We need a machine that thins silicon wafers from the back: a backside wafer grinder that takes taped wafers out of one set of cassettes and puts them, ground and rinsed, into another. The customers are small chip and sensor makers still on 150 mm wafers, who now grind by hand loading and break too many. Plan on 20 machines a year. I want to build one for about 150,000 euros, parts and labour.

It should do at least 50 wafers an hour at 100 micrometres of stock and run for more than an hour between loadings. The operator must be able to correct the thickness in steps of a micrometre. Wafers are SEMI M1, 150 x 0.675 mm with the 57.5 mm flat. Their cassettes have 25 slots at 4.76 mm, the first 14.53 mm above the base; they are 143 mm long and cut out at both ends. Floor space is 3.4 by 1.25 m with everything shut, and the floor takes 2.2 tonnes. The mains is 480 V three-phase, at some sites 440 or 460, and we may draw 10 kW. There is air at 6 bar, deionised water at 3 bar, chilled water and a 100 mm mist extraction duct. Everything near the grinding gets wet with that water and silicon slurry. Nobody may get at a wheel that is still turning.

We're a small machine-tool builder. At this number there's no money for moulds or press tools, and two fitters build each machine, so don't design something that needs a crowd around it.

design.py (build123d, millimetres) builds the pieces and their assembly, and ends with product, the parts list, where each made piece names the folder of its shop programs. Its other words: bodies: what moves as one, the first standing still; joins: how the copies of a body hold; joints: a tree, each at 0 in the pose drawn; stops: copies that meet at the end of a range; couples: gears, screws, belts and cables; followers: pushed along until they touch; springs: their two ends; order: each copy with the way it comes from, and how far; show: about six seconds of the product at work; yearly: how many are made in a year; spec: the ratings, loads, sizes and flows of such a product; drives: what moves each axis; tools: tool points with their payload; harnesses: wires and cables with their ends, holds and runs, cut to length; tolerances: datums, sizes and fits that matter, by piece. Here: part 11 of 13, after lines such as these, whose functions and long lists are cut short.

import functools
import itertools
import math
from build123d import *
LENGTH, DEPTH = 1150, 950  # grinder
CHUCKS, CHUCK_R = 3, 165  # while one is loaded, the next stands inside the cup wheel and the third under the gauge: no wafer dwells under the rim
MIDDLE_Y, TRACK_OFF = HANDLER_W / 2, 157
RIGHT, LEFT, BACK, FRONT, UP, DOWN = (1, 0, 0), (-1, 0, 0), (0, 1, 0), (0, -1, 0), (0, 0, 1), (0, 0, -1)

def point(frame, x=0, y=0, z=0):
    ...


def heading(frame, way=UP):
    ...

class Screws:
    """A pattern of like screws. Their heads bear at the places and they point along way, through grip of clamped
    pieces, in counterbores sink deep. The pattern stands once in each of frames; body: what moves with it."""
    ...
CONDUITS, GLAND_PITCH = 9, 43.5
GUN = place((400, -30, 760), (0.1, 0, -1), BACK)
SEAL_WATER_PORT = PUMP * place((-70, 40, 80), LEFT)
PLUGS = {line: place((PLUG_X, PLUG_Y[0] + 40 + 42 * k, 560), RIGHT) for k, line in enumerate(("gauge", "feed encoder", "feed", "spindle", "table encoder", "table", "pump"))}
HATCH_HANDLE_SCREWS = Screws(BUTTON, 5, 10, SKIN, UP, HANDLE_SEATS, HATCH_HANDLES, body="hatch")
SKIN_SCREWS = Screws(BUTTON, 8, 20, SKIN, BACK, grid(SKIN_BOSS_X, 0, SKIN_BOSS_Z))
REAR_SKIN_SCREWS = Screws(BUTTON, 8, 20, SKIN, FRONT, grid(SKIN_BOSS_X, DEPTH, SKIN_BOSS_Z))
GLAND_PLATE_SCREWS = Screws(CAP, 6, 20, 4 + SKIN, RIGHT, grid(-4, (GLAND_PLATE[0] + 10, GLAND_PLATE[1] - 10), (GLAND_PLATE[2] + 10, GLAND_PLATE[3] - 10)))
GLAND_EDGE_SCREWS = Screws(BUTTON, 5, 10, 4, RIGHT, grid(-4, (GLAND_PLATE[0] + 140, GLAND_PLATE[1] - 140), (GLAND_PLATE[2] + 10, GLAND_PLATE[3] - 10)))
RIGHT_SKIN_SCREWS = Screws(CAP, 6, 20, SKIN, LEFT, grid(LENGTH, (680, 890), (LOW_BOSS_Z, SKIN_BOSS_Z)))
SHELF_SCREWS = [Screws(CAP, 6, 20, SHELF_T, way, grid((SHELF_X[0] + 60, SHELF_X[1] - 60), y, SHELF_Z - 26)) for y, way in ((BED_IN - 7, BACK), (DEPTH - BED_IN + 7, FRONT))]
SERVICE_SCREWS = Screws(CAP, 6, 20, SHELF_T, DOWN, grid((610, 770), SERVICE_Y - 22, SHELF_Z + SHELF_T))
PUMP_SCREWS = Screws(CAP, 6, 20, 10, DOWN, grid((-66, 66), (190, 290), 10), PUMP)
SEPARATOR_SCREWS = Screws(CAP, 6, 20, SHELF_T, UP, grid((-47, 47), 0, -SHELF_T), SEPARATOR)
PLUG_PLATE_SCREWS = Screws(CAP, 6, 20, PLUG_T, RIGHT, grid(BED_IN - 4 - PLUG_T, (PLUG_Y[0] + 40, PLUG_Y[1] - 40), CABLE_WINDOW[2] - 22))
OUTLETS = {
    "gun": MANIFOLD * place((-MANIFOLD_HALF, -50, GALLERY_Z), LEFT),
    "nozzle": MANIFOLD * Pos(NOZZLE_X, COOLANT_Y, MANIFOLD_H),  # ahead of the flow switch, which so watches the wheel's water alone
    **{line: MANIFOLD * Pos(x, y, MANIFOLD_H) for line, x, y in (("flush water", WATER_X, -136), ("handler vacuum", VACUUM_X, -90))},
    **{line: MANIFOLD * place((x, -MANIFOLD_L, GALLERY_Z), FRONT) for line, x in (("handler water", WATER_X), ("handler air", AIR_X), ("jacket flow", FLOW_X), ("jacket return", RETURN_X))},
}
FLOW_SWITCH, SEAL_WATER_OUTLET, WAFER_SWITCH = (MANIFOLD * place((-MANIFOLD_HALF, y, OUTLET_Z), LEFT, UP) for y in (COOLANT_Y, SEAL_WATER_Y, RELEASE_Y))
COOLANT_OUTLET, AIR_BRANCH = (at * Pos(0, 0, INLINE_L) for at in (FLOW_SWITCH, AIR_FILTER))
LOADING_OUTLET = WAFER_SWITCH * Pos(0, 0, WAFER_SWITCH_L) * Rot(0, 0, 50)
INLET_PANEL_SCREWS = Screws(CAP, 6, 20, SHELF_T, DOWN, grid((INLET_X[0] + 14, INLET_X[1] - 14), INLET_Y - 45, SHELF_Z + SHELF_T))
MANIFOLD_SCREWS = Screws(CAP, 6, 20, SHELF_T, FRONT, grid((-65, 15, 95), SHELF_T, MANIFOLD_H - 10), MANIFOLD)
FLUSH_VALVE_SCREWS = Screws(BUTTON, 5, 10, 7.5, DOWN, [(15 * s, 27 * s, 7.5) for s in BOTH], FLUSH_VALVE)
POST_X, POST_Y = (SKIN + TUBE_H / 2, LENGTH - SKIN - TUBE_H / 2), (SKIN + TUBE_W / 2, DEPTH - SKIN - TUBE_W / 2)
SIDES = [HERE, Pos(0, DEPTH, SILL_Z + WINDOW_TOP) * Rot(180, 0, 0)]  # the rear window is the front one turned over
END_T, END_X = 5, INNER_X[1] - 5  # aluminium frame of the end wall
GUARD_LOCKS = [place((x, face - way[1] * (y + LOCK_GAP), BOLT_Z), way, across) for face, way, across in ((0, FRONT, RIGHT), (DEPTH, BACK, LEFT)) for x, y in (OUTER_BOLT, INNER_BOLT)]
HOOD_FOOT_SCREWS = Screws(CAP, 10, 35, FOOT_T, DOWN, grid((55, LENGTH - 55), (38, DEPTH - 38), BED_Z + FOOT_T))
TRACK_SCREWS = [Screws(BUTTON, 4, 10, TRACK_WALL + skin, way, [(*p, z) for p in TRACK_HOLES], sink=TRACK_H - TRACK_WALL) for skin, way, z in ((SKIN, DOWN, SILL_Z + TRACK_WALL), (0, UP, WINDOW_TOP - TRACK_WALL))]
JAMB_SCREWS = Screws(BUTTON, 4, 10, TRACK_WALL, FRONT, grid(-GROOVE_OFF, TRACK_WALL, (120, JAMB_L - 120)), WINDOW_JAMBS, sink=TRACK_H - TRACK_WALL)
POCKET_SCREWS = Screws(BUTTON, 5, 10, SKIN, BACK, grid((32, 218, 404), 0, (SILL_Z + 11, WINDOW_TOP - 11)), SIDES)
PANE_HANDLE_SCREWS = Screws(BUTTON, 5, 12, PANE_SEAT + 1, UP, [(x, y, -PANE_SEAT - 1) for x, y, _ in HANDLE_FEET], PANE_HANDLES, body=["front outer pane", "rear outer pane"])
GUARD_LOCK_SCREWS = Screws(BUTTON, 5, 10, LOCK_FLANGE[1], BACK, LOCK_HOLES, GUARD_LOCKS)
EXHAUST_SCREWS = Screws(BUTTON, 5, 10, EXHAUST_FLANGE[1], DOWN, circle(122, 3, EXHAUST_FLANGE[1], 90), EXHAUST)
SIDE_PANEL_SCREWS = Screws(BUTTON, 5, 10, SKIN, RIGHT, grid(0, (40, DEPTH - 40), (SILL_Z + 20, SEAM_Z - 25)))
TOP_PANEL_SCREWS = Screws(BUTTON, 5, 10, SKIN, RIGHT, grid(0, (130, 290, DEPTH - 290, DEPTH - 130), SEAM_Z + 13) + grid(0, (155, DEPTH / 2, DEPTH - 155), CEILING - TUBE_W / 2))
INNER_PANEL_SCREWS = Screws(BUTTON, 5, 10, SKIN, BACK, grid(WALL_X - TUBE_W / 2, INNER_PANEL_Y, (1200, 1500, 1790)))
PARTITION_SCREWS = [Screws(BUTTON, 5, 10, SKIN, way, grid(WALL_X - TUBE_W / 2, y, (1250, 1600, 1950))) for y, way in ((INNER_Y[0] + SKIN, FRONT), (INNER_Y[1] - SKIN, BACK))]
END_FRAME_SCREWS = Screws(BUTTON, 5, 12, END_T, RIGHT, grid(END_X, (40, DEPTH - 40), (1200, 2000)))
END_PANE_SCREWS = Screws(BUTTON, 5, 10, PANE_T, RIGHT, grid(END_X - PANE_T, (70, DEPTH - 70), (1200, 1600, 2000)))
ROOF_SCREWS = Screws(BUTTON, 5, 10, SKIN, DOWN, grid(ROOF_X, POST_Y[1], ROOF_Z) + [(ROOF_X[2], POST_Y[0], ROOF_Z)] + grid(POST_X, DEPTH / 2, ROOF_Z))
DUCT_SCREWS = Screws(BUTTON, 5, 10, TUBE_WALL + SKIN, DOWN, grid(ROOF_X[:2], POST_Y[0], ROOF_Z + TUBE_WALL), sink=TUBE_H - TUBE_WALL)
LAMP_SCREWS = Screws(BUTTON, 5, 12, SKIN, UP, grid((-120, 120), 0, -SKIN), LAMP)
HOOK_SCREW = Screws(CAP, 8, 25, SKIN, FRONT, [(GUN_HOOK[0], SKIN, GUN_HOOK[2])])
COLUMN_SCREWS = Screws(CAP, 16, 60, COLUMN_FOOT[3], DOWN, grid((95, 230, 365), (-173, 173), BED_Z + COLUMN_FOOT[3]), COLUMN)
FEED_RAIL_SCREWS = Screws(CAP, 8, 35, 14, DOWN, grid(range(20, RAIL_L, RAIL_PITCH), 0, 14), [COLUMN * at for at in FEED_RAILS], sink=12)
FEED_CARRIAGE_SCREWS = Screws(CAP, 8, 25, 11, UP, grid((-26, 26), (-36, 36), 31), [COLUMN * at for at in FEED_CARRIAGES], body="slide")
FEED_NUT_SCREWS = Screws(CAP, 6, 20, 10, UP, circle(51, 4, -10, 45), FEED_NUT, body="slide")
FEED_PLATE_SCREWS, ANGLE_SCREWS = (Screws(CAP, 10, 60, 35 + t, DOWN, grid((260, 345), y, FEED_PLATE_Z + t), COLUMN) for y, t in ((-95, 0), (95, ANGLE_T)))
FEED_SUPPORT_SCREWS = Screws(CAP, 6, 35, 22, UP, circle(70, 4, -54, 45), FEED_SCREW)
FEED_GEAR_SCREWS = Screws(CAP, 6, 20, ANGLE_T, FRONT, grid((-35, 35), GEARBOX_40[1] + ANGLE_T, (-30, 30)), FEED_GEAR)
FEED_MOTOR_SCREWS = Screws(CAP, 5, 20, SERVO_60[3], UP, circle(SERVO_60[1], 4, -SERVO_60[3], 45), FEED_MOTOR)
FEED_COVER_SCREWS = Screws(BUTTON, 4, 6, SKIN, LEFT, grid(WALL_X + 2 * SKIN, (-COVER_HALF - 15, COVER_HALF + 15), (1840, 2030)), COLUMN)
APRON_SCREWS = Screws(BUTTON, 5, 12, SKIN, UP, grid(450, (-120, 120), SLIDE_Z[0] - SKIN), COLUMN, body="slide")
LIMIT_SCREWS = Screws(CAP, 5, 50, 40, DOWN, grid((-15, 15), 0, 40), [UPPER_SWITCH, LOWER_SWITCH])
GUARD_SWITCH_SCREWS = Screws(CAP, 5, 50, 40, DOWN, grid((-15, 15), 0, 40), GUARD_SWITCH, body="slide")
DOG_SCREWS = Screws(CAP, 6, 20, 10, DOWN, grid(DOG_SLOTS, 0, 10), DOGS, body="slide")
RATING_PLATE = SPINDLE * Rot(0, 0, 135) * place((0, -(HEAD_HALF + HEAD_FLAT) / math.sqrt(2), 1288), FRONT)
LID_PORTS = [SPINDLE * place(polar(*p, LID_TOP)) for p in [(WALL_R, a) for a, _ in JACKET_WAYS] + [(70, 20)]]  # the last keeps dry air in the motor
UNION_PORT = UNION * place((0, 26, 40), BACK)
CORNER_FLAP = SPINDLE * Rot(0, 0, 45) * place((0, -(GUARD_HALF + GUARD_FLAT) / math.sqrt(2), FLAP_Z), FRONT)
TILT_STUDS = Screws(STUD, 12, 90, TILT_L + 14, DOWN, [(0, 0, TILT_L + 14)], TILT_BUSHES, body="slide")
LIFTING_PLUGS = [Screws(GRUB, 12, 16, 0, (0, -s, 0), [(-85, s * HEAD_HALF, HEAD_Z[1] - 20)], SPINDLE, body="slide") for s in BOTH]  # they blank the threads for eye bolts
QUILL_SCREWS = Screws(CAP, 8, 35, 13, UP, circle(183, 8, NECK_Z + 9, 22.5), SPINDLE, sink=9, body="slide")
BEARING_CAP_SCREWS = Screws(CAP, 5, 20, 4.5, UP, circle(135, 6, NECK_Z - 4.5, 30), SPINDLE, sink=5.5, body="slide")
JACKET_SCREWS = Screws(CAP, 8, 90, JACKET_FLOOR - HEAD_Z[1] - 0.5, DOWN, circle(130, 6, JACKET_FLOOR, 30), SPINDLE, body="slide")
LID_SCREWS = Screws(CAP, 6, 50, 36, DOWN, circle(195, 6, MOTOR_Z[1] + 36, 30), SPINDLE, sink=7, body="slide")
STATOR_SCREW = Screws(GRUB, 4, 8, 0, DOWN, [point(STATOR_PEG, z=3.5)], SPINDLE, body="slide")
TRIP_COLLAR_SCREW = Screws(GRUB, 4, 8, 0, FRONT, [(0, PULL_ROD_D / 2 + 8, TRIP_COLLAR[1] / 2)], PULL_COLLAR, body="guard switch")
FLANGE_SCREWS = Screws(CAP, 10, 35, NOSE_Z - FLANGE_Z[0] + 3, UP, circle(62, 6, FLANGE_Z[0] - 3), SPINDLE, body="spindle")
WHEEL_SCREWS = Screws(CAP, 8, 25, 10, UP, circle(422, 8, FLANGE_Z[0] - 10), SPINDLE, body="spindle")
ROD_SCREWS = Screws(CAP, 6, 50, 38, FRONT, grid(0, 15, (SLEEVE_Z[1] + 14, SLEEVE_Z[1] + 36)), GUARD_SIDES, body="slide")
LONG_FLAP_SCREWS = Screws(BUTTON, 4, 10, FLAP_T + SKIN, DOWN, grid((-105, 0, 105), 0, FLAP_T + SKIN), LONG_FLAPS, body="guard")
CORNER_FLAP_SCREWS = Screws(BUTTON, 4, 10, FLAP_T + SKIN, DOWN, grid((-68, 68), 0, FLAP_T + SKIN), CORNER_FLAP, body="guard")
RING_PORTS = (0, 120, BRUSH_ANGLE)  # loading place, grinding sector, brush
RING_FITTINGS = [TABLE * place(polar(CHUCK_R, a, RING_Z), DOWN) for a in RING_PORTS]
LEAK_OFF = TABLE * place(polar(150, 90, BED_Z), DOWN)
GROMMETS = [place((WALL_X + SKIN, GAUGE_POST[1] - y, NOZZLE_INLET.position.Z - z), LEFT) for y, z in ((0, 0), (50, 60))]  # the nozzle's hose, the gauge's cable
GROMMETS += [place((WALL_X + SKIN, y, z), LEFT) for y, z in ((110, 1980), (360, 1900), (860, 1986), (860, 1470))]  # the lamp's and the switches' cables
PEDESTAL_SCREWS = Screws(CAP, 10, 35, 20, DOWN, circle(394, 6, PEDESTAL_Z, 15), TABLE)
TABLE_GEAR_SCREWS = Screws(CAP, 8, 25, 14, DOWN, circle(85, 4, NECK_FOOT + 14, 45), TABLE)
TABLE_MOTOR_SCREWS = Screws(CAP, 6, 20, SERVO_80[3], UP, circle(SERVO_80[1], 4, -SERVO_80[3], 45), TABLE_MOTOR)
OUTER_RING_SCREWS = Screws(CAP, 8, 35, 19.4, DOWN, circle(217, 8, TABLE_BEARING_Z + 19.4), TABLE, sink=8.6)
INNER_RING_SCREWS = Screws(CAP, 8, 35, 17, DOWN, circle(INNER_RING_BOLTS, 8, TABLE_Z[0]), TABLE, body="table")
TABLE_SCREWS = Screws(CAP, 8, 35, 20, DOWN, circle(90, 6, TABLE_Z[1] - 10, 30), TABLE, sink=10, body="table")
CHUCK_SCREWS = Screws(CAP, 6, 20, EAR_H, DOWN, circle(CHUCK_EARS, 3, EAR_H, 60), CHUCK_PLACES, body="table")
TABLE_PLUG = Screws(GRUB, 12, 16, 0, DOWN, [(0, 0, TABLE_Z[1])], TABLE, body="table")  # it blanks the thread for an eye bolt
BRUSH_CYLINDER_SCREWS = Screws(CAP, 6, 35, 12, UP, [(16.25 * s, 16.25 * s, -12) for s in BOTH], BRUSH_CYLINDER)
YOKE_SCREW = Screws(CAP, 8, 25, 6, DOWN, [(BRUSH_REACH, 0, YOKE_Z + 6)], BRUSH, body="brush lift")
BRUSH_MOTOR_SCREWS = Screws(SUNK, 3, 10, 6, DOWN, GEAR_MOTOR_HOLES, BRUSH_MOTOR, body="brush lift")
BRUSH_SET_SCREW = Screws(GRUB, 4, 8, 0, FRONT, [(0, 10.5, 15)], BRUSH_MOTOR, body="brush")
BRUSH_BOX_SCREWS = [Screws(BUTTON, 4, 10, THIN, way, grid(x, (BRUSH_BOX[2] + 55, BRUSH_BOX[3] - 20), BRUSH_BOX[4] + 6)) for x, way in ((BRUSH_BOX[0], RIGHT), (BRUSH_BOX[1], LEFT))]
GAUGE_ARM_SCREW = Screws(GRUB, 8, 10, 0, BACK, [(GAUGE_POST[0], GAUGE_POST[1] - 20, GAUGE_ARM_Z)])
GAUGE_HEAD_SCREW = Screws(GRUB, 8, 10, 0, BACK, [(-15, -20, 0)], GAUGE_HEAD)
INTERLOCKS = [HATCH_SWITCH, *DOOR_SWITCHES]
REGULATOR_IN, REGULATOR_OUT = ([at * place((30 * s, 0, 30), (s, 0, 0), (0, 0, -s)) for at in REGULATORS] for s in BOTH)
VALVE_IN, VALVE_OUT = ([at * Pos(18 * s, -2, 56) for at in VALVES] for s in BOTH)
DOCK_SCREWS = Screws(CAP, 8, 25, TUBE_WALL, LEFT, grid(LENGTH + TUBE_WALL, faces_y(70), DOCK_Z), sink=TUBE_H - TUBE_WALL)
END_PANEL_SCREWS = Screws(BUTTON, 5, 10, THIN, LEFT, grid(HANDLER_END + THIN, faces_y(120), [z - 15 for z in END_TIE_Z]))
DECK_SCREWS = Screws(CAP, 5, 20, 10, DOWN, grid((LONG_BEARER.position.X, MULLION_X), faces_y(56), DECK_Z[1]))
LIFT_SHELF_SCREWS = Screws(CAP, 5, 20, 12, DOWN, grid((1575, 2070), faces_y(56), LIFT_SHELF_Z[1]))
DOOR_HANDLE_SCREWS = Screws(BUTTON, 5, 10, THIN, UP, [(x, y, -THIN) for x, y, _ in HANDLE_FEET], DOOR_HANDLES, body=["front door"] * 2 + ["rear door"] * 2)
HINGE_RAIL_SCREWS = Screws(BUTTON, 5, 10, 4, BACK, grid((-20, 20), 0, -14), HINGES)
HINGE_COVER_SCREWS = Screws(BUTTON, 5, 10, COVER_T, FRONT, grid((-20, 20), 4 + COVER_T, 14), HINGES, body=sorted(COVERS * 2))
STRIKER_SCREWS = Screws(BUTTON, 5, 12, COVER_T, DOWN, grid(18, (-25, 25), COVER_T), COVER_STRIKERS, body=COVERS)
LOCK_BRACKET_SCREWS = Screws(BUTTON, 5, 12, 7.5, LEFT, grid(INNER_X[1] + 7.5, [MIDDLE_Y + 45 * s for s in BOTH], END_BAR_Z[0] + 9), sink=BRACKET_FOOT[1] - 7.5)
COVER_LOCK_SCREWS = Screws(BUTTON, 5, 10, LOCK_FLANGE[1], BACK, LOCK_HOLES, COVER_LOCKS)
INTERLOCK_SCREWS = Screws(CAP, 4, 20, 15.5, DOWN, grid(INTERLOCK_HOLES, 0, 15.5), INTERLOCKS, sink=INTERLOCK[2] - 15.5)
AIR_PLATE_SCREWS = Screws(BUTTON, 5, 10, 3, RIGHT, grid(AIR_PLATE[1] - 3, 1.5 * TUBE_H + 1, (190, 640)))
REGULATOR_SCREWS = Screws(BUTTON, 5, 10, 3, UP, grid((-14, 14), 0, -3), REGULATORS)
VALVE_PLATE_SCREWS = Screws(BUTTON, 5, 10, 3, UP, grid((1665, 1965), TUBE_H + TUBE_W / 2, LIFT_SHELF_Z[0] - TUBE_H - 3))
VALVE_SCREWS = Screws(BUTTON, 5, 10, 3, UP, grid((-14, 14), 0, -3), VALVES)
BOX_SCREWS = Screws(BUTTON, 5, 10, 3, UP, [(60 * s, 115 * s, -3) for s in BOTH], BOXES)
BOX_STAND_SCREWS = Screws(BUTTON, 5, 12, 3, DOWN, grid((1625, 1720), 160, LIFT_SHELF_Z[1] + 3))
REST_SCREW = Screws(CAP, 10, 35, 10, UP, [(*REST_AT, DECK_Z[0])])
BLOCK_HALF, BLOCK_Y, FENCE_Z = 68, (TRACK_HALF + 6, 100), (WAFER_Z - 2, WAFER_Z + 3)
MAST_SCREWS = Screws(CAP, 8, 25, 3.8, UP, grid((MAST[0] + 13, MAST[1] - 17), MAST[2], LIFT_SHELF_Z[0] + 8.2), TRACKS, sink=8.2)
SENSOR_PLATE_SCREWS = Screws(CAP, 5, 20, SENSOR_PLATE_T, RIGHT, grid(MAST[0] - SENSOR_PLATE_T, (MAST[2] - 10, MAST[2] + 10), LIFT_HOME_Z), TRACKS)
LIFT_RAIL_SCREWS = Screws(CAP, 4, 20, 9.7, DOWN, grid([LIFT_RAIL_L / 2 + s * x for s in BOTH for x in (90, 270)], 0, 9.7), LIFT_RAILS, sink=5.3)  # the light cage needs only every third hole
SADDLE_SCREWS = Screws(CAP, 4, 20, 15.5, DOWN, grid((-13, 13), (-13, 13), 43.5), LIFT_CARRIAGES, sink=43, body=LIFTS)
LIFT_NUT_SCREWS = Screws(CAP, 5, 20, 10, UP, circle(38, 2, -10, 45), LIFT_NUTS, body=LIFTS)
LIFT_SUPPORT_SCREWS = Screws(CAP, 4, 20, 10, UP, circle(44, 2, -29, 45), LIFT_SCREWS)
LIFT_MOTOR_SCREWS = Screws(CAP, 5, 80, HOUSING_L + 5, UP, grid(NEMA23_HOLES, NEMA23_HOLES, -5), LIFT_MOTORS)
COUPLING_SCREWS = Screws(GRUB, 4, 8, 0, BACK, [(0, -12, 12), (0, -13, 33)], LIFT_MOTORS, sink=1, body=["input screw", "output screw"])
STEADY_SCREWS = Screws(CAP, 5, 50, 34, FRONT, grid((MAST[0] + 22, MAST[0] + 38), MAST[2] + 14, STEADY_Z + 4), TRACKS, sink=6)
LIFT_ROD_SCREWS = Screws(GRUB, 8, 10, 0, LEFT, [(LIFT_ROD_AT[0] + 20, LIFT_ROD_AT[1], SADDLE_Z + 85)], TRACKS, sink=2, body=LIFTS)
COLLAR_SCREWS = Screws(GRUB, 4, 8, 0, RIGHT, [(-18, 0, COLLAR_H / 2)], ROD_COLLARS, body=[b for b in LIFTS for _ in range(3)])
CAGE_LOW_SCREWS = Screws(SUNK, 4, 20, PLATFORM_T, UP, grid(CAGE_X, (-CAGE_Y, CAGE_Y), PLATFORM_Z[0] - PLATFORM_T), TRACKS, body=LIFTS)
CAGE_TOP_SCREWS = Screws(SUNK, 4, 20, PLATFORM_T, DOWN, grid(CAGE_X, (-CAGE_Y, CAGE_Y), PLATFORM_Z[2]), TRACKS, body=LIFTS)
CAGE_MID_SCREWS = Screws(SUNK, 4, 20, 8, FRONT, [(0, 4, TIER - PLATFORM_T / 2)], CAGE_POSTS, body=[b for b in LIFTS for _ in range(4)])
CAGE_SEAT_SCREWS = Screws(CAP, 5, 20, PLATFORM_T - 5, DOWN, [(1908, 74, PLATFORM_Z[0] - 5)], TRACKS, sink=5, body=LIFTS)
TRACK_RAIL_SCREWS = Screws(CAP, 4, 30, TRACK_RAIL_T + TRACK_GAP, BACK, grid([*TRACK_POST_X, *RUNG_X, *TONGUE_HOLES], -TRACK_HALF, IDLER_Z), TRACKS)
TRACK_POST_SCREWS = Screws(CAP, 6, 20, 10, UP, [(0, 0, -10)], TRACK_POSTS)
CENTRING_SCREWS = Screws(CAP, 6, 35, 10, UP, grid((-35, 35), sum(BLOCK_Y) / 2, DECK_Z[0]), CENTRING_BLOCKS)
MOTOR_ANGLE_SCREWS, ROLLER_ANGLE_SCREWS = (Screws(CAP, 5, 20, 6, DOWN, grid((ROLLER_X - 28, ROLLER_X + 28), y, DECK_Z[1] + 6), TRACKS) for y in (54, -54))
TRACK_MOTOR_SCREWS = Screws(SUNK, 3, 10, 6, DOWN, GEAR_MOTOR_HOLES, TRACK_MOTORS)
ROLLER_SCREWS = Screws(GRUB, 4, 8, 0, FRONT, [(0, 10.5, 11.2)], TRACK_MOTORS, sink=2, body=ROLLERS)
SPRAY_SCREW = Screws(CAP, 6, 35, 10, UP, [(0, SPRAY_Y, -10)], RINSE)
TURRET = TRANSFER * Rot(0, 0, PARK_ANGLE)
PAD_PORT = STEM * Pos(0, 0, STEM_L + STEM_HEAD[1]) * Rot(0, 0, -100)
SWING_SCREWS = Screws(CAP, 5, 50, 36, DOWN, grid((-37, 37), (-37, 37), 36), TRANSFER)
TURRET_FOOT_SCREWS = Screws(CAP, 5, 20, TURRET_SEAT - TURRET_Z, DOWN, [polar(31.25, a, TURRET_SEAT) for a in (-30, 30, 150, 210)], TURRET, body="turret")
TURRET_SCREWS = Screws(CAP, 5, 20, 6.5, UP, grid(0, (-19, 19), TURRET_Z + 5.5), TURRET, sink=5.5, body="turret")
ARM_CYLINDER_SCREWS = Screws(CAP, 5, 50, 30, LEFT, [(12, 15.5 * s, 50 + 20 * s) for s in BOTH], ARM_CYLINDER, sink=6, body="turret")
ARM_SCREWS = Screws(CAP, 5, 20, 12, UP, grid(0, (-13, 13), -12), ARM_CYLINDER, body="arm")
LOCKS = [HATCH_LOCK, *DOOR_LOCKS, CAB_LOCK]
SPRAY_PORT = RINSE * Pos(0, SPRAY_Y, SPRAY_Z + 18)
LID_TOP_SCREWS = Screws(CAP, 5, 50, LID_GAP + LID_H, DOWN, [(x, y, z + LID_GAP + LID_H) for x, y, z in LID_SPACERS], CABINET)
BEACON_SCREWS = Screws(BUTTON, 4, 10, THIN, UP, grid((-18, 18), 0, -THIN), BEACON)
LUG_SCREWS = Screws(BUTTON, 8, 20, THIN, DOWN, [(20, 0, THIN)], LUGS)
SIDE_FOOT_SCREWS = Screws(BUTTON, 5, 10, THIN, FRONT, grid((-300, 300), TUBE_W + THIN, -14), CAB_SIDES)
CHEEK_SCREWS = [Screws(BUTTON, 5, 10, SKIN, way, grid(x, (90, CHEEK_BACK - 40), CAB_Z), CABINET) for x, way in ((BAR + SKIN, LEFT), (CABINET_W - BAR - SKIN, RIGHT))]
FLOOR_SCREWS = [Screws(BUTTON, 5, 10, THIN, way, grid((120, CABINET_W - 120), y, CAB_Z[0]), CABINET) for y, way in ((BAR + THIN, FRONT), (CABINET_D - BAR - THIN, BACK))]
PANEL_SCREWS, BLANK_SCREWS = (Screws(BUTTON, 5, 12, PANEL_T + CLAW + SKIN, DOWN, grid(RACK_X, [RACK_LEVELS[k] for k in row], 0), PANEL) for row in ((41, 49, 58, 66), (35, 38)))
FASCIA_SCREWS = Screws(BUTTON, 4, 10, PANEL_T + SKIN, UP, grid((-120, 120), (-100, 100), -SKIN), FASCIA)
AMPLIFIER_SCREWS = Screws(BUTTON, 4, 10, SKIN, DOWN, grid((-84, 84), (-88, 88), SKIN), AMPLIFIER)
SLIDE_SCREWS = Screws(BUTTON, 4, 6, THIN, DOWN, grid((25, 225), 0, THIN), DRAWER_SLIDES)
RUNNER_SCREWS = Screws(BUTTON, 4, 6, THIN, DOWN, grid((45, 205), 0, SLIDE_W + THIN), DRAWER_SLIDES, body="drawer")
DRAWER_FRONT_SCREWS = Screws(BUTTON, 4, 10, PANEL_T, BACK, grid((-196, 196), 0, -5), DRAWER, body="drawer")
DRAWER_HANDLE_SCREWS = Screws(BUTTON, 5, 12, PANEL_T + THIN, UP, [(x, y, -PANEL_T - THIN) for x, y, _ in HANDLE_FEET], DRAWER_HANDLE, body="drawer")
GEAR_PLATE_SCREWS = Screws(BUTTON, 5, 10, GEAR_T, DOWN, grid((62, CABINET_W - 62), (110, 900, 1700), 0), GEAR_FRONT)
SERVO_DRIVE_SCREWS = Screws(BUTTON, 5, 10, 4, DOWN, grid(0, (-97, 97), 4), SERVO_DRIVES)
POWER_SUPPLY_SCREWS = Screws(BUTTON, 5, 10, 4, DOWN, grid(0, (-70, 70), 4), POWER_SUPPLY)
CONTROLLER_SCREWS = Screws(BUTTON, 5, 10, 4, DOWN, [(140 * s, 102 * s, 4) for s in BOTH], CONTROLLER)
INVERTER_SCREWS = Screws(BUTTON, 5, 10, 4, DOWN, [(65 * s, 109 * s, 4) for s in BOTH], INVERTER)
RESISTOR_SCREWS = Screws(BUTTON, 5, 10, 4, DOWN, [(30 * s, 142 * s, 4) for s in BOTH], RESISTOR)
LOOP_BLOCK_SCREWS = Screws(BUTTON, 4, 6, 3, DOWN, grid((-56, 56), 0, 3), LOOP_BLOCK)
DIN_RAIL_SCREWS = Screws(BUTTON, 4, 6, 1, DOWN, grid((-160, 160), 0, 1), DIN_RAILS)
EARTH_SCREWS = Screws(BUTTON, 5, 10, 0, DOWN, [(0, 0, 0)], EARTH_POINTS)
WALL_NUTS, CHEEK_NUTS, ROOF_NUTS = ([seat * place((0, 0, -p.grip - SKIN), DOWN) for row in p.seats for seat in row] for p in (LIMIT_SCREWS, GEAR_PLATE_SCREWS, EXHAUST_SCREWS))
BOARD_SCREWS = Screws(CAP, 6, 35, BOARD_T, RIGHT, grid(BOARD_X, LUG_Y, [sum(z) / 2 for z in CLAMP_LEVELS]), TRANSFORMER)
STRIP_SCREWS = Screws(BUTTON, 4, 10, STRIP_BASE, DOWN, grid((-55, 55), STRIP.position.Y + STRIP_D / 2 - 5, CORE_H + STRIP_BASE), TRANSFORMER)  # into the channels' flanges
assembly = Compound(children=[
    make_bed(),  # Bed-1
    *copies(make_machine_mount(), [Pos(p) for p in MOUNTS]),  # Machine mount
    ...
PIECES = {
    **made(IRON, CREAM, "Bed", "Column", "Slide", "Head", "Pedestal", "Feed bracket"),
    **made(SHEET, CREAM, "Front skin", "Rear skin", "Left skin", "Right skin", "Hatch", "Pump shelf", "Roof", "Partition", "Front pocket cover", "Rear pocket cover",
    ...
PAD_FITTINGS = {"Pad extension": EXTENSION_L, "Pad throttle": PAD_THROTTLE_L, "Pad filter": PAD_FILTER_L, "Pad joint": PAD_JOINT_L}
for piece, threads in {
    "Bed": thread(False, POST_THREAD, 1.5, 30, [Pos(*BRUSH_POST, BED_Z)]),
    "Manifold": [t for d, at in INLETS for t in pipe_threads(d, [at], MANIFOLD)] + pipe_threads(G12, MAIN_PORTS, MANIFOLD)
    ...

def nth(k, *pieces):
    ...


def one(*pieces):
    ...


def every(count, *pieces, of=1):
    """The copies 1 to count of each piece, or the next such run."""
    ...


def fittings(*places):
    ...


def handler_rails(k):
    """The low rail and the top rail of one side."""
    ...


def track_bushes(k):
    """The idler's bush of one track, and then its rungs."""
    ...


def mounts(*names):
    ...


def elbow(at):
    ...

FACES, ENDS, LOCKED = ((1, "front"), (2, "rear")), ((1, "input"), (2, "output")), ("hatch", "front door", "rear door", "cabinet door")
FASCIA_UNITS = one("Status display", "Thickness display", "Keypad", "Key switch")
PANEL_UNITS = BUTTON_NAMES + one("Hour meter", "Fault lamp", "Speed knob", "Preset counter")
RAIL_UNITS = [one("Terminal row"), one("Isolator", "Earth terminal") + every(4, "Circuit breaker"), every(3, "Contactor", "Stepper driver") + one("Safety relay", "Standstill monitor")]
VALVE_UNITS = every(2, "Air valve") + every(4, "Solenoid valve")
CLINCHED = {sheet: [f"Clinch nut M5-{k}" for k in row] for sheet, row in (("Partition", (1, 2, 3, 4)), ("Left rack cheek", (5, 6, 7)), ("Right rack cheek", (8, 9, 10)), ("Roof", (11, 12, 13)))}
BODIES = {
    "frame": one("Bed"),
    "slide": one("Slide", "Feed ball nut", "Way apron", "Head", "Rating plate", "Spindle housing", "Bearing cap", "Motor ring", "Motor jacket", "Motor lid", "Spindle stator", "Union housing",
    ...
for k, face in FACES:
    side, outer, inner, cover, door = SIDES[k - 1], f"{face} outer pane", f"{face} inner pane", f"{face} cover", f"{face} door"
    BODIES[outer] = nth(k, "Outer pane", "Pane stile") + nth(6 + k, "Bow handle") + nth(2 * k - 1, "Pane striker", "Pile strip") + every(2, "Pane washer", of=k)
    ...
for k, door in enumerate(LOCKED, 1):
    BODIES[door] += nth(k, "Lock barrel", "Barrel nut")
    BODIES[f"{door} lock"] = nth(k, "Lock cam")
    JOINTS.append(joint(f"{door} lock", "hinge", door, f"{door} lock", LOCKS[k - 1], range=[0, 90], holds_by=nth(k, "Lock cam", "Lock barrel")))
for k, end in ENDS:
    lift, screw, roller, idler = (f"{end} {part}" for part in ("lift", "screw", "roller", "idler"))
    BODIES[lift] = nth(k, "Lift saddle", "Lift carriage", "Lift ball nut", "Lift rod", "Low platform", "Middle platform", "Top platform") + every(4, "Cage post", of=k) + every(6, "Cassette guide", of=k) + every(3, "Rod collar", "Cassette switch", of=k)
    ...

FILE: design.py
for pattern in Screws.patterns:
    for body, names in zip(pattern.bodies, pattern.names):
        if body:
            BODIES[body] += names


# ================================================================ order of assembly
def put(names, way=UP, travel=60):
    return [{"put": names, "from": list(way), "travel": travel}]


def each(names, way=UP, travel=60):
    return [step for name in names for step in put([name], way, travel)]


def via(names, *moves):
    return [{"put": names, "path": [list(move) for move in moves]}]


def swung(names, about, angle, *moves):
    return [{**via(names, *moves)[0], "turn": {"at": point(about), "axis": heading(about), "angle": angle}}]


def fasten(*patterns, rows=None):
    return [step for p in patterns for k in rows or range(len(p.seats)) for step in put(p.names[k], heading(p.seats[k][0]), p.length + p.sink + 2)]


def reach_in(pattern, middle, travel, reach=120):
    """Screws that are brought in from the front or from behind, whichever side of middle they stand on."""
    return [step for names, seats in zip(pattern.names, pattern.seats) for name, seat in zip(names, seats)
            for step in via([name], [travel * v for v in heading(seat)], (0, math.copysign(reach, seat.position.Y - middle), 0))]


def build(name, first, steps, *moves):
    """A group that is built aside on its first pieces, and then put in along the moves."""
    return [{"group": name, "steps": [{"put": first}, *steps]}, *via([f"@{name}"], *moves)]


def lock(k):
    """The barrel and its nut; the cam follows from inside, once the door is in."""
    at = LOCKS[k - 1]
    return put(nth(k, "Lock barrel"), heading(at), 30) + put(nth(k, "Barrel nut"), heading(at, DOWN), 30)


def window(k, way):
    up, left = heading(SIDES[k - 1]), nth(2 * k - 1, "Window jamb")
    steps = each(left + nth(2 * k, "Window jamb") + nth(k, "Pane stop"), up)
    steps += build(f"inner pane {k}", nth(k, "Inner pane"), put(nth(2 * k, "Pane striker"), [-v for v in way]) + put(nth(2 * k, "Pile strip")), [900 * v for v in up])
    fitted = put(nth(k, "Pane stile"), RIGHT) + put(nth(2 * k - 1, "Pile strip")) + put(nth(6 + k, "Bow handle"), way) + put(nth(2 * k - 1, "Pane striker") + every(2, "Pane washer", of=k), [-v for v in way])
    steps += build(f"pane {k}", nth(k, "Outer pane"), fitted + fasten(PANE_HANDLE_SCREWS, rows=[k - 1]), [900 * v for v in up])
    return build(f"window {k}", nth(2 * k - 1, "Window track"), steps + put(nth(2 * k, "Window track"), up), [60 * v for v in way])


def lift(k):
    row = [k - 1]
    steps = put(nth(k, "Lift mast")) + fasten(MAST_SCREWS, rows=row) + put(nth(k, "Lift rail"), RIGHT) + fasten(LIFT_RAIL_SCREWS, rows=row) + put(nth(k, "Lift carriage"), UP, 350)
    steps += put(nth(k, "Lift support", "Lift support rings"), DOWN) + fasten(LIFT_SUPPORT_SCREWS, rows=row)
    steps += build(f"saddle {k}", nth(k, "Lift saddle"), put(nth(k, "Lift ball screw", "Lift ball nut"), DOWN, 100) + fasten(LIFT_NUT_SCREWS, rows=row), (0, 0, 80), (0, -120, 0))
    steps += fasten(SADDLE_SCREWS, rows=row) + each(nth(k, "Lock nut M12", "Coupling"), DOWN) + put(nth(k, "Coupling housing"), DOWN, 80)
    steps += put(nth(k, "Lift motor case", "Lift motor shaft"), DOWN) + fasten(LIFT_MOTOR_SCREWS, rows=row) + via(COUPLING_SCREWS.names[k - 1], (0, -40, 0), (350, 0, 0))
    steps += put(nth(k, "Sensor plate"), LEFT) + fasten(SENSOR_PLATE_SCREWS, rows=row) + each(nth(k + 1, "Home sensor", "Panel nut"), LEFT)
    return steps + put(nth(k, "Screw steady"), UP, 300) + fasten(STEADY_SCREWS, rows=row) + put(nth(k, "Steady bearing outer ring", "Steady bearing inner ring"))


def cage(k):
    row, posts, collars = [k - 1], range(4 * k - 4, 4 * k), every(3, "Rod collar", of=k)
    steps = put(every(4, "Cage post", of=k)) + fasten(CAGE_LOW_SCREWS, rows=row) + each(nth(k, "Lift rod") + collars[:2] + nth(k, "Middle platform") + collars[2:], UP, 220) + fasten(CAGE_MID_SCREWS, rows=posts)
    steps += fasten(COLLAR_SCREWS, rows=range(3 * k - 3, 3 * k)) + put(nth(k, "Top platform")) + fasten(CAGE_TOP_SCREWS, rows=row) + put(every(6, "Cassette guide", of=k)) + put(every(3, "Cassette switch", of=k), DOWN)
    return (build(f"cage {k}", nth(k, "Low platform"), steps, (0, 0, 450)) + via(CAGE_SEAT_SCREWS.names[k - 1], (0, 0, 40), (300, 0, 0))
            + via(LIFT_ROD_SCREWS.names[k - 1], (60, 0, 0), (0, 0, -100), (300, 0, 0)))


def belt_track(k):
    row = [k - 1]
    drive = put(nth(k, "Gear motor case", "Gear motor shaft"), BACK) + fasten(TRACK_MOTOR_SCREWS, rows=row) + put(nth(k, "Drive roller"), FRONT) + fasten(ROLLER_SCREWS, rows=row)
    bush, *rungs = track_bushes(k)
    ladder = put(every(2, "Track post", of=k) + rungs, FRONT) + build(f"tongue {k}", nth(k, "Track tongue"), put([bush], FRONT), (0, -60, 0))
    ladder += put(nth(k, "Front track rail"), FRONT) + fasten(TRACK_RAIL_SCREWS, rows=row) + put(nth(k, "Idler axle"), FRONT)
    ladder += put(nth(2 * k - 1, "Idler pulley"), FRONT) + put(nth(2 * k, "Idler pulley"), BACK)
    return (build(f"track drive {k}", nth(k, "Motor angle"), drive, (0, 0, 150)) + fasten(MOTOR_ANGLE_SCREWS, rows=row)
            + each(nth(k, "Wafer sensor") + nth(k + 3, "Panel nut"), DOWN) + build(f"track {k}", nth(k, "Rear track rail"), ladder, (0, 0, 120))
            + fasten(TRACK_POST_SCREWS, rows=[2 * k - 2, 2 * k - 1]) + [{"put": [belt], "in_place": "wound"} for belt in every(2, "Belt", of=k)]
            + build(f"roller angle {k}", nth(k, "Roller angle"), put(nth(2 + k, "Drive pin"), FRONT), (0, -15, 0), (0, 0, 150)) + fasten(ROLLER_ANGLE_SCREWS, rows=row))


def regulator(k, name):
    return build(f"regulator {k + 1}", [name], put([elbow(REGULATOR_IN[k])], LEFT) + put([elbow(REGULATOR_OUT[k])], RIGHT), (0, -100, 0))


def handler_side(k, way):
    pair, face = [2 * k - 2, 2 * k - 1], FACES[k - 1][1].title()
    door = put(every(2, "Bow handle", of=k + 1), way) + fasten(DOOR_HANDLE_SCREWS, rows=pair) + lock(k + 1) + put(nth(1 + k, "Interlock actuator"), [-v for v in way])
    hinges = [step for i in pair for step in put(nth(i + 1, "Hinge fixed leaf", "Hinge moving leaf"), way)]
    hinges += put(every(2, "Hinge plate", of=k), [-v for v in way]) + fasten(HINGE_COVER_SCREWS, rows=pair)
    return (build(f"door {k}", one(f"{face} handler door"), door, [100 * v for v in way]) + via(nth(k + 1, "Lock cam"), [-80 * v for v in way], (-15, 0, 0), (0, 0, -890))
            + build(f"cover {k}", one(f"{face} smoked cover"), hinges, [350 * v for v in way]) + fasten(HINGE_RAIL_SCREWS, rows=pair)
            + via(nth(k, "Cover striker"), (-14, 0, 0), [84 * v for v in way], (0, 0, -100), (1100, 0, 0)) + fasten(STRIKER_SCREWS, rows=[k - 1]))


TABLE_STEPS = (
    build("pedestal", one("Pedestal"), put(fittings(LEAK_OFF), DOWN) + put(every(len(RING_PORTS), "Hose plug")), (0, 0, 200)) + fasten(PEDESTAL_SCREWS)
    + build("table drive", one("Table gearbox case", "Table gearbox output", "Table gearbox input"), put(one("Table motor case", "Table motor shaft"), LEFT) + fasten(TABLE_MOTOR_SCREWS), (0, 0, -60), (0, -600, 0))
    + fasten(TABLE_GEAR_SCREWS) + put(one("Table bearing outer ring", "Table bearing inner ring")) + fasten(OUTER_RING_SCREWS)
    + build("table shaft", one("Table shaft"), put(one("Shaft key"), RIGHT) + put(nth(2, "Drive pin")), (0, 0, 320)) + fasten(INNER_RING_SCREWS) + each(one("Home sensor", "Panel nut"), RIGHT)
    + build("tray", one("Tray"), put(one("Tray collar"), UP, 150) + put(one("Drain pipe"), DOWN) + put(one("Level switch"), LEFT) + put(nth(8, "Panel nut"), RIGHT), (0, 0, 250))
    + put(every(3, "Distributor pin"), UP, 130) + put(every(3, "Distributor spring"), UP, 130) + build("distributor", one("Distributor"), put(fittings(*RING_FITTINGS), DOWN), (0, 0, 100))
    + put(one("Table"), UP, 100) + fasten(TABLE_SCREWS, TABLE_PLUG)
    + put(every(CHUCKS, "Face seal")) + put(every(CHUCKS, "Chuck")) + put(every(CHUCKS, "Porous plate")) + fasten(CHUCK_SCREWS) + put(one("Wafer")))

MANIFOLD_STEPS = (
    put(every(4, "Cartridge valve") + one("Vacuum switch", "Seal air filter", "Brush valve")) + put(every(2, "Y fitting")) + each(one("Wafer switch") + [elbow(LOADING_OUTLET)] + one("Flow switch"), LEFT)
    + [step for at in (*OUTLETS.values(), COOLANT_OUTLET, SEAL_WATER_OUTLET) for step in put(fittings(at), heading(at))] + put(every(2, "Large fitting", of=3), FRONT))
PUMP_STEPS = (
    via(one("Pump shelf"), (0, 0, 50), (0, -1000, 0)) + fasten(*SHELF_SCREWS) + build("pump", one("Vacuum pump"), put(every(2, "Large fitting")) + put(fittings(SEAL_WATER_PORT), LEFT), (0, -600, 0)) + fasten(PUMP_SCREWS)
    + build("service plate", one("Service plate"), put(one("Water separator"), FRONT) + fasten(SEPARATOR_SCREWS) + put(every(2, "Large fitting", of=2), BACK)
            + put(one("Terminal box"), FRONT) + fasten(BOX_SCREWS, rows=[0]) + put(one("Flush valve"), BACK) + fasten(FLUSH_VALVE_SCREWS), (0, -250, 0))
    + fasten(SERVICE_SCREWS) + put(one("Interlock switch"), FRONT) + fasten(INTERLOCK_SCREWS, rows=[0])
    + build("inlet panel", one("Inlet panel"), put(nth(2, "Drain pipe"), BACK), (0, 200, 0)) + reach_in(INLET_PANEL_SCREWS, 0, 150)
    + build("manifold", one("Manifold"), MANIFOLD_STEPS, (0, -60, 0), (25, 0, 0), (0, 0, 150), (0, 400, 0)) + fasten(MANIFOLD_SCREWS)
    + [{"put": one("Drain hose"), "in_place": "wound"}, {"put": every(2, "Hose clip"), "in_place": "opened"}]
    + build("plug plate", one("Plug plate"), put(every(len(PLUGS), "Feed-through"), RIGHT), (-300, 0, 0)) + fasten(PLUG_PLATE_SCREWS) + via(EARTH_SCREWS.names[0], (0, 0, 15), (-300, 0, 0)))
HOOD_FRAME_STEPS = (
    each(one("Sill rail", "Hood mid post", "Top rail") + nth(3, "Hood post"), RIGHT) + put(every(5, "Hood tie"), BACK)
    + each(nth(2, "Hood post", "Sill rail", "Hood mid post", "Top rail") + nth(4, "Hood post"), BACK) + put(every(4, "Hood foot"), DOWN) + put(every(2, "Riser"), RIGHT)
    + put(nth(1, "Splash skirt"), BACK) + put(nth(2, "Splash skirt"), FRONT)
    + swung(one("End frame"), Pos(END_X, POST_Y[0], 0), 30, (0, 50, 0), (0, 0, 1000)) + fasten(END_FRAME_SCREWS) + put(one("End pane"), LEFT, 300) + fasten(END_PANE_SCREWS)
    + [step for k, at in enumerate(GUARD_LOCKS, 1) for step in via(nth(k, "Guard lock", "Guard bolt"), (0, 0, -30), [150 * v for v in heading(at)])] + reach_in(GUARD_LOCK_SCREWS, DEPTH / 2, 30))
PARTITION_STEPS = (
    put(CLINCHED["Partition"], LEFT) + each(every(len(GROMMETS), "Grommet"), LEFT) + put(nth(2, "Cable gland"), RIGHT) + put(one("Cable gland nut"), LEFT)
    + put(nth(1, "Way seal"), BACK) + put(nth(2, "Way seal"), FRONT))
COVER_STEPS = put(one("Slide wiper"), DOWN) + put(one("Port bar"), LEFT) + put(every(5, "Bulkhead union") + one("Grease nipple"), RIGHT) + put(nth(7, "Panel nut"), LEFT)
COLUMN_STEPS = (
    put(one("Column"), UP, 200) + fasten(COLUMN_SCREWS) + put(every(2, "Dowel pin")) + put(every(2, "Feed rail"), RIGHT) + fasten(FEED_RAIL_SCREWS)
    + build("hood frame", one("Hood post"), HOOD_FRAME_STEPS, (0, 0, 900)) + reach_in(HOOD_FOOT_SCREWS, DEPTH / 2, 40)
    + build("partition", one("Partition"), PARTITION_STEPS, (0, 0, 1050)) + fasten(*PARTITION_SCREWS)
    + put(mounts("guard mount", "end frame", "end bar"), RIGHT) + put(mounts("limit mount"), LEFT) + put(mounts("front rail", "rear rail", "front lock", "rear lock"), DOWN)
    + build("slide", one("Slide"), put(every(4, "Feed carriage"), LEFT, 120) + fasten(FEED_CARRIAGE_SCREWS) + put(one("Feed ball screw", "Feed ball nut"), DOWN, 800) + fasten(FEED_NUT_SCREWS)
            + put(nth(3, "Dowel pin"), RIGHT) + put(one("Way apron"), DOWN) + fasten(APRON_SCREWS, TILT_STUDS) + put(nth(1, "Trip dog"), FRONT) + put(nth(2, "Trip dog"), BACK) + fasten(DOG_SCREWS), (0, 0, 1050))
    + via(nth(1, "Limit switch", "Limit plunger"), (200, 0, 0)) + via(nth(2, "Limit switch", "Limit plunger"), (200, 0, 0))
    + build("guard switch", one("Guard switch", "Guard switch stem"), put(one("Trip collar"), DOWN) + fasten(TRIP_COLLAR_SCREW), (60, 0, 0)) + fasten(LIMIT_SCREWS, GUARD_SWITCH_SCREWS) + put(every(2, "Feed stop"), LEFT, 350)
    + put(one("Feed bracket"), UP, 250) + fasten(FEED_PLATE_SCREWS) + put(one("Feed support", "Feed support rings"), UP, 250) + fasten(FEED_SUPPORT_SCREWS)
    + put(one("Lock nut M20"), UP, 200) + put(one("Feed key"), RIGHT) + put(one("Torque arm"), UP, 200) + fasten(ANGLE_SCREWS)
    + build("feed drive", one("Feed gearbox case", "Feed gearbox output", "Feed gearbox input"), put(one("Feed motor case", "Feed motor shaft"), LEFT) + fasten(FEED_MOTOR_SCREWS), (0, 0, 200))
    + fasten(FEED_GEAR_SCREWS) + build("feed cover", one("Feed cover"), COVER_STEPS, (0, 0, 300)) + fasten(FEED_COVER_SCREWS))
SPINDLE_STEPS = (
    build("shaft", one("Spindle shaft"), [step for k in (1, 2) for step in put(nth(k, "Lower bearing outer ring", "Lower bearing inner ring"), UP, 700)] + put(one("Lock nut M70"), UP, 700), (0, 0, -700))
    + put(one("Bearing cap"), DOWN) + fasten(BEARING_CAP_SCREWS) + put(one("Drive pin"), DOWN) + put(one("Preload spring"), UP, 400)
    + [step for k in (1, 2) for step in put(nth(k, "Upper bearing outer ring", "Upper bearing inner ring"), UP, 370)]
    + put(one("Lock nut M60"), UP, 370) + put(nth(2, "Shaft key"), RIGHT) + each(one("Spindle rotor") + nth(2, "Lock nut M30"), UP, 320))
GUARD_STEPS = (
    put(one("Guard top")) + put(every(2, "Guard sleeve")) + each(nth(1, "Long flap", "Long flap strip"), FRONT) + each(nth(2, "Long flap", "Long flap strip"), RIGHT)
    + each(one("Corner flap", "Corner flap strip"), heading(CORNER_FLAP)) + fasten(LONG_FLAP_SCREWS, CORNER_FLAP_SCREWS))
HEAD_STEPS = (
    put(one("Rating plate"), heading(RATING_PLATE))
    + [step for k, y in enumerate((-80, -80, 80, 80), 1) for step in build(f"tilt bush {k}", nth(k, "Tilt bush"), put(nth(k, "Lock nut M24"), LEFT), (35, 0, 0), (0, y, 0))]
    + build("spindle", one("Spindle housing"), SPINDLE_STEPS, (0, 0, -700)) + fasten(QUILL_SCREWS)
    + each(one("Motor ring", "Motor jacket"), UP, 310) + fasten(JACKET_SCREWS) + build("stator", one("Spindle stator"), fasten(STATOR_SCREW) + [{"put": every(2, "Sleeve seal"), "in_place": "opened"}], (0, 0, 220))
    + put(every(3, "Port seal")) + put(one("Motor lid"), UP, 220) + fasten(LID_SCREWS)
    + put(one("V-ring") + nth(4, "Dowel pin")) + put(one("Union housing", "Union rotor"), UP, 90) + put(fittings(UNION_PORT), BACK) + put(fittings(*LID_PORTS) + one("Cable gland")) + put(nth(1, "Rod bracket"), FRONT) + put(nth(2, "Rod bracket"), BACK)
    + build("guard", one("Guard wall"), GUARD_STEPS, (0, 0, -400)) + put(every(2, "Guard rod"), DOWN, 450) + fasten(ROD_SCREWS) + put(nth(1, "Tommy screw"), FRONT) + put(nth(2, "Tommy screw"), BACK)
    + build("wheel flange", one("Wheel flange"), put(nth(CHUCKS + 1, "Face seal")), (0, 0, -60)) + fasten(FLANGE_SCREWS) + put(one("Water spreader"), DOWN) + build("wheel", one("Wheel body"), put(one("Diamond rim"), DOWN), (0, 0, -60)) + fasten(WHEEL_SCREWS))
BRUSH_STEPS = (
    put(one("Guide bush")) + put(one("Brush cylinder", "Brush piston")) + fasten(BRUSH_CYLINDER_SCREWS) + put(mounts("brush mount"), RIGHT) + put(one("Brush spindle"), UP, 200) + put(one("Brush"), DOWN)
    + build("yoke", one("Brush yoke"), put(nth(3, "Gear motor case", "Gear motor shaft")) + fasten(BRUSH_MOTOR_SCREWS), (0, 0, 60)) + fasten(YOKE_SCREW, BRUSH_SET_SCREW))
WET_ROOM_STEPS = (
    build("head", one("Head"), HEAD_STEPS, (135, 0, 0), (0, 0, 1000)) + via(every(2, "Nut M12"), (20, 0, 0), (0, -70, 0)) + via(every(2, "Nut M12", of=2), (20, 0, 0), (0, 70, 0)) + fasten(*LIFTING_PLUGS)
    + put(every(2, "Post washer"), UP, 200) + put(one("Brush post", "Gauge post"), UP, 200)
    + via(nth(3, "Lock nut M30"), (0, 0, -60), (-60, 0, -60), (0, 100, 0), (-550, 0, 0))
    + build("brush", one("Brush plate"), BRUSH_STEPS, (0, 0, 950)) + put(one("Lock nut M30"))
    + build("brush cover", one("Brush cover"), put(one("Brush cover lid"), BACK), (0, 0, 900)) + fasten(*BRUSH_BOX_SCREWS)
    + put(one("Gauge arm"), RIGHT) + put(one("Gauge head") + every(2, "Gauge finger"), RIGHT, 40) + fasten(GAUGE_ARM_SCREW, GAUGE_HEAD_SCREW) + put(one("Coolant nozzle")))
SKIN_STEPS = (
    put(one("Terminal box lid"), FRONT, 200) + put(one("Right skin"), RIGHT) + fasten(RIGHT_SKIN_SCREWS) + each(one("Left skin", "Gland plate"), LEFT) + fasten(GLAND_PLATE_SCREWS, GLAND_EDGE_SCREWS) + put(every(CONDUITS, "Conduit gland"), LEFT)
    + build("front skin", one("Front skin"), put(every(2, "Locating pin") + one("Lock keeper"), BACK) + put(one("Gun hook", "Hose elbow"), FRONT) + fasten(HOOK_SCREW) + put(nth(6, "Panel nut"), BACK), (0, -60, 0))
    + fasten(SKIN_SCREWS) + [{"put": one("Gun hose"), "in_place": "wound"}] + put(one("Rinse gun"), heading(GUN)) + [{"put": every(2, "Ear clip"), "in_place": "opened"}]
    + build("hatch", one("Hatch"), put(every(2, "Bow handle"), FRONT) + put(one("Interlock actuator"), BACK) + fasten(HATCH_HANDLE_SCREWS) + lock(1), (0, -100, 0)) + via(one("Lock cam"), (0, 200, 0), (0, 0, -250), (0, 800, 0))
    + put(one("Rear skin"), BACK) + fasten(REAR_SKIN_SCREWS)
    + build("inner panel", one("Inner panel"), put(nth(4, "Recessed pull"), FRONT), (0, 0, 5), (0, -80, 0)) + fasten(INNER_PANEL_SCREWS)
    + window(1, FRONT) + window(2, BACK) + [step for p in (*TRACK_SCREWS, JAMB_SCREWS) for step in reach_in(p, DEPTH / 2, 48)]
    + put(one("Front pocket cover"), FRONT) + put(one("Rear pocket cover"), BACK) + fasten(POCKET_SCREWS)
    + put(one("Side panel", "Top panel"), LEFT) + put(every(3, "Recessed pull"), LEFT) + fasten(SIDE_PANEL_SCREWS, TOP_PANEL_SCREWS)
    + build("roof", one("Roof"), put(CLINCHED["Roof"], DOWN) + put(one("Lamp"), DOWN) + fasten(LAMP_SCREWS), (0, 0, 120)) + put(one("Roof duct")) + fasten(ROOF_SCREWS, DUCT_SCREWS)
    + put(one("Exhaust spigot")) + fasten(EXHAUST_SCREWS))
HANDLER_FRAME_STEPS = (
    put(handler_rails(1), RIGHT) + put(nth(3, "Handler post"), RIGHT)
    + each(one("Mullion", "Ledge", "Wide tab", "Long bearer", "Short bearer") + nth(3, "Wide tab") + every(2, "Brace", "Small tab") + every(4, "End tie") + nth(2, "Mullion", "Ledge") + nth(4, "Handler post"), BACK, 650)
    + each(handler_rails(2) + nth(2, "Handler post"), BACK) + each(every(2, "Brace", "Small tab", of=2) + nth(2, "Wide tab") + nth(4, "Wide tab") + nth(5, "Small tab"), FRONT)
    + put(every(4, "Foot plate"), DOWN) + put(every(4, "Nut M12", of=2), DOWN) + put(every(4, "Levelling foot"), DOWN) + put(every(2, "Door magnet"), FRONT) + put(every(2, "Door magnet", of=2), BACK))
ARM_STEPS = (
    put(one("Turret")) + fasten(TURRET_SCREWS) + put(one("Arm cylinder", "Arm piston"), heading(TURRET, RIGHT)) + fasten(ARM_CYLINDER_SCREWS) + put(mounts("turret"), heading(TURRET, BACK))
    + build("transfer arm", one("Transfer arm"), put(nth(2, "Guide bush")), (0, 0, -60)) + fasten(ARM_SCREWS)
    + each(one("Suction stem") + [elbow(PAD_PORT)]) + each(one("Pad spring", *PAD_FITTINGS, "Suction pad"), DOWN))
HANDLER_STEPS = (
    build("handler frame", one("Handler post"), HANDLER_FRAME_STEPS, (100, 0, 0)) + fasten(DOCK_SCREWS)
    + [step for k in range(1, len(INTERLOCKS)) for step in put(nth(k + 1, "Interlock switch"), heading(INTERLOCKS[k])) + fasten(INTERLOCK_SCREWS, rows=[k])]
    + build("air plate", one("Air plate"), [step for unit in enumerate(every(2, "Filter regulator") + every(3, "Pressure regulator")) for step in regulator(*unit)] + fasten(REGULATOR_SCREWS), (0, 30, 0), (0, 0, 1050)) + fasten(AIR_PLATE_SCREWS)
    + build("valve plate", one("Valve plate"), put(VALVE_UNITS, FRONT, 100) + fasten(VALVE_SCREWS)
            + put([elbow(at) for at in VALVE_IN + VALVE_OUT], FRONT), (0, -200, 0)) + fasten(VALVE_PLATE_SCREWS)
    + build("lifts", one("Lift shelf"), lift(1) + lift(2) + put(mounts("mast"), LEFT), (0, 0, 200), (0, 0, 700)) + fasten(LIFT_SHELF_SCREWS)
    + build("box stand", one("Box stand"), put(nth(2, "Terminal box"), FRONT) + fasten(BOX_SCREWS, rows=[1]), (0, 0, 700)) + fasten(BOX_STAND_SCREWS) + cage(1) + cage(2)
    + put(one("Deck"), UP, 500) + fasten(DECK_SCREWS) + build("rinse tray", one("Rinse tray"), put(one("Tray outlet")) + put(nth(2, "Cable gland nut"), DOWN), (0, 0, 150))
    + belt_track(1) + belt_track(2) + put(every(2, "Centring block", "Wafer stop"), UP, 120) + fasten(CENTRING_SCREWS, rows=[0]) + via(CENTRING_SCREWS.names[1], (0, 0, -50), (0, sum(BLOCK_Y), 0))
    + build("spray", one("Spray block"), put(one("Spray bar"), FRONT) + put(fittings(SPRAY_PORT)), (0, 0, 150)) + reach_in(SPRAY_SCREW, MIDDLE_Y, 60) + put(one("Rinse hood"), UP, 150)
    + build("cover rest", one("Rest post end"), each(one("Rest post") + nth(2, "Rest post end") + one("Cover rest")), (0, 0, 150)) + fasten(REST_SCREW)
    + put(one("Swing table case", "Swing table flange"), UP, 300) + fasten(SWING_SCREWS)
    + put(one("Lock bracket"), RIGHT) + fasten(LOCK_BRACKET_SCREWS) + put(nth(5, "Guard lock", "Guard bolt"), FRONT) + put(nth(6, "Guard lock", "Guard bolt"), BACK) + fasten(COVER_LOCK_SCREWS)
    + build("arm", one("Turret foot"), ARM_STEPS, (0, 0, 150)) + reach_in(TURRET_FOOT_SCREWS, MIDDLE_Y, 80, 350)
    + put(nth(2, "Terminal box lid"), FRONT, 200) + build("end panel", one("End panel"), put(nth(2, "Stop button body", "Stop button head"), RIGHT) + put(nth(2, "Stop button nut") + mounts("end panel"), LEFT), (60, 0, 0))
    + fasten(END_PANEL_SCREWS) + handler_side(1, FRONT) + handler_side(2, BACK))
GEAR_STEPS = (
    put(every(2, "Servo drive") + one("Power supply", "Controller", "DIN rail") + every(3, "Wire duct"), FRONT) + put(one("Inverter", "Braking resistor", "Loop block") + ["DIN rail-2", "DIN rail-3"] + every(3, "Wire duct", of=2), BACK)
    + fasten(SERVO_DRIVE_SCREWS, POWER_SUPPLY_SCREWS, CONTROLLER_SCREWS, INVERTER_SCREWS, RESISTOR_SCREWS, LOOP_BLOCK_SCREWS, DIN_RAIL_SCREWS) + fasten(EARTH_SCREWS, rows=[1])
    + put(RAIL_UNITS[0] + every(4, "Board support"), FRONT, 200) + put(RAIL_UNITS[1], BACK, 200) + each(RAIL_UNITS[2], BACK, 200) + put(one("Driver board"), FRONT)
    + [step for k, way in enumerate((FRONT, BACK, BACK), 1) for step in put(every(2, "End stop", of=k), way, 200)]
    + put(every(3, "Duct cover"), FRONT, 200) + put(every(3, "Duct cover", of=2), BACK, 200))
PANEL_STEPS = (
    put(one("Fascia"), BACK) + put(one("Bezel"), FRONT) + fasten(FASCIA_SCREWS) + put(FASCIA_UNITS + PANEL_UNITS, FRONT, 110)
    + put(one("Stop button body", "Stop button head"), FRONT) + put(one("Stop button nut"), BACK)
    + put(one("Amplifier case", "Meter frame", "Meter dial") + every(3, "Amplifier knob"), FRONT, 200) + fasten(AMPLIFIER_SCREWS))
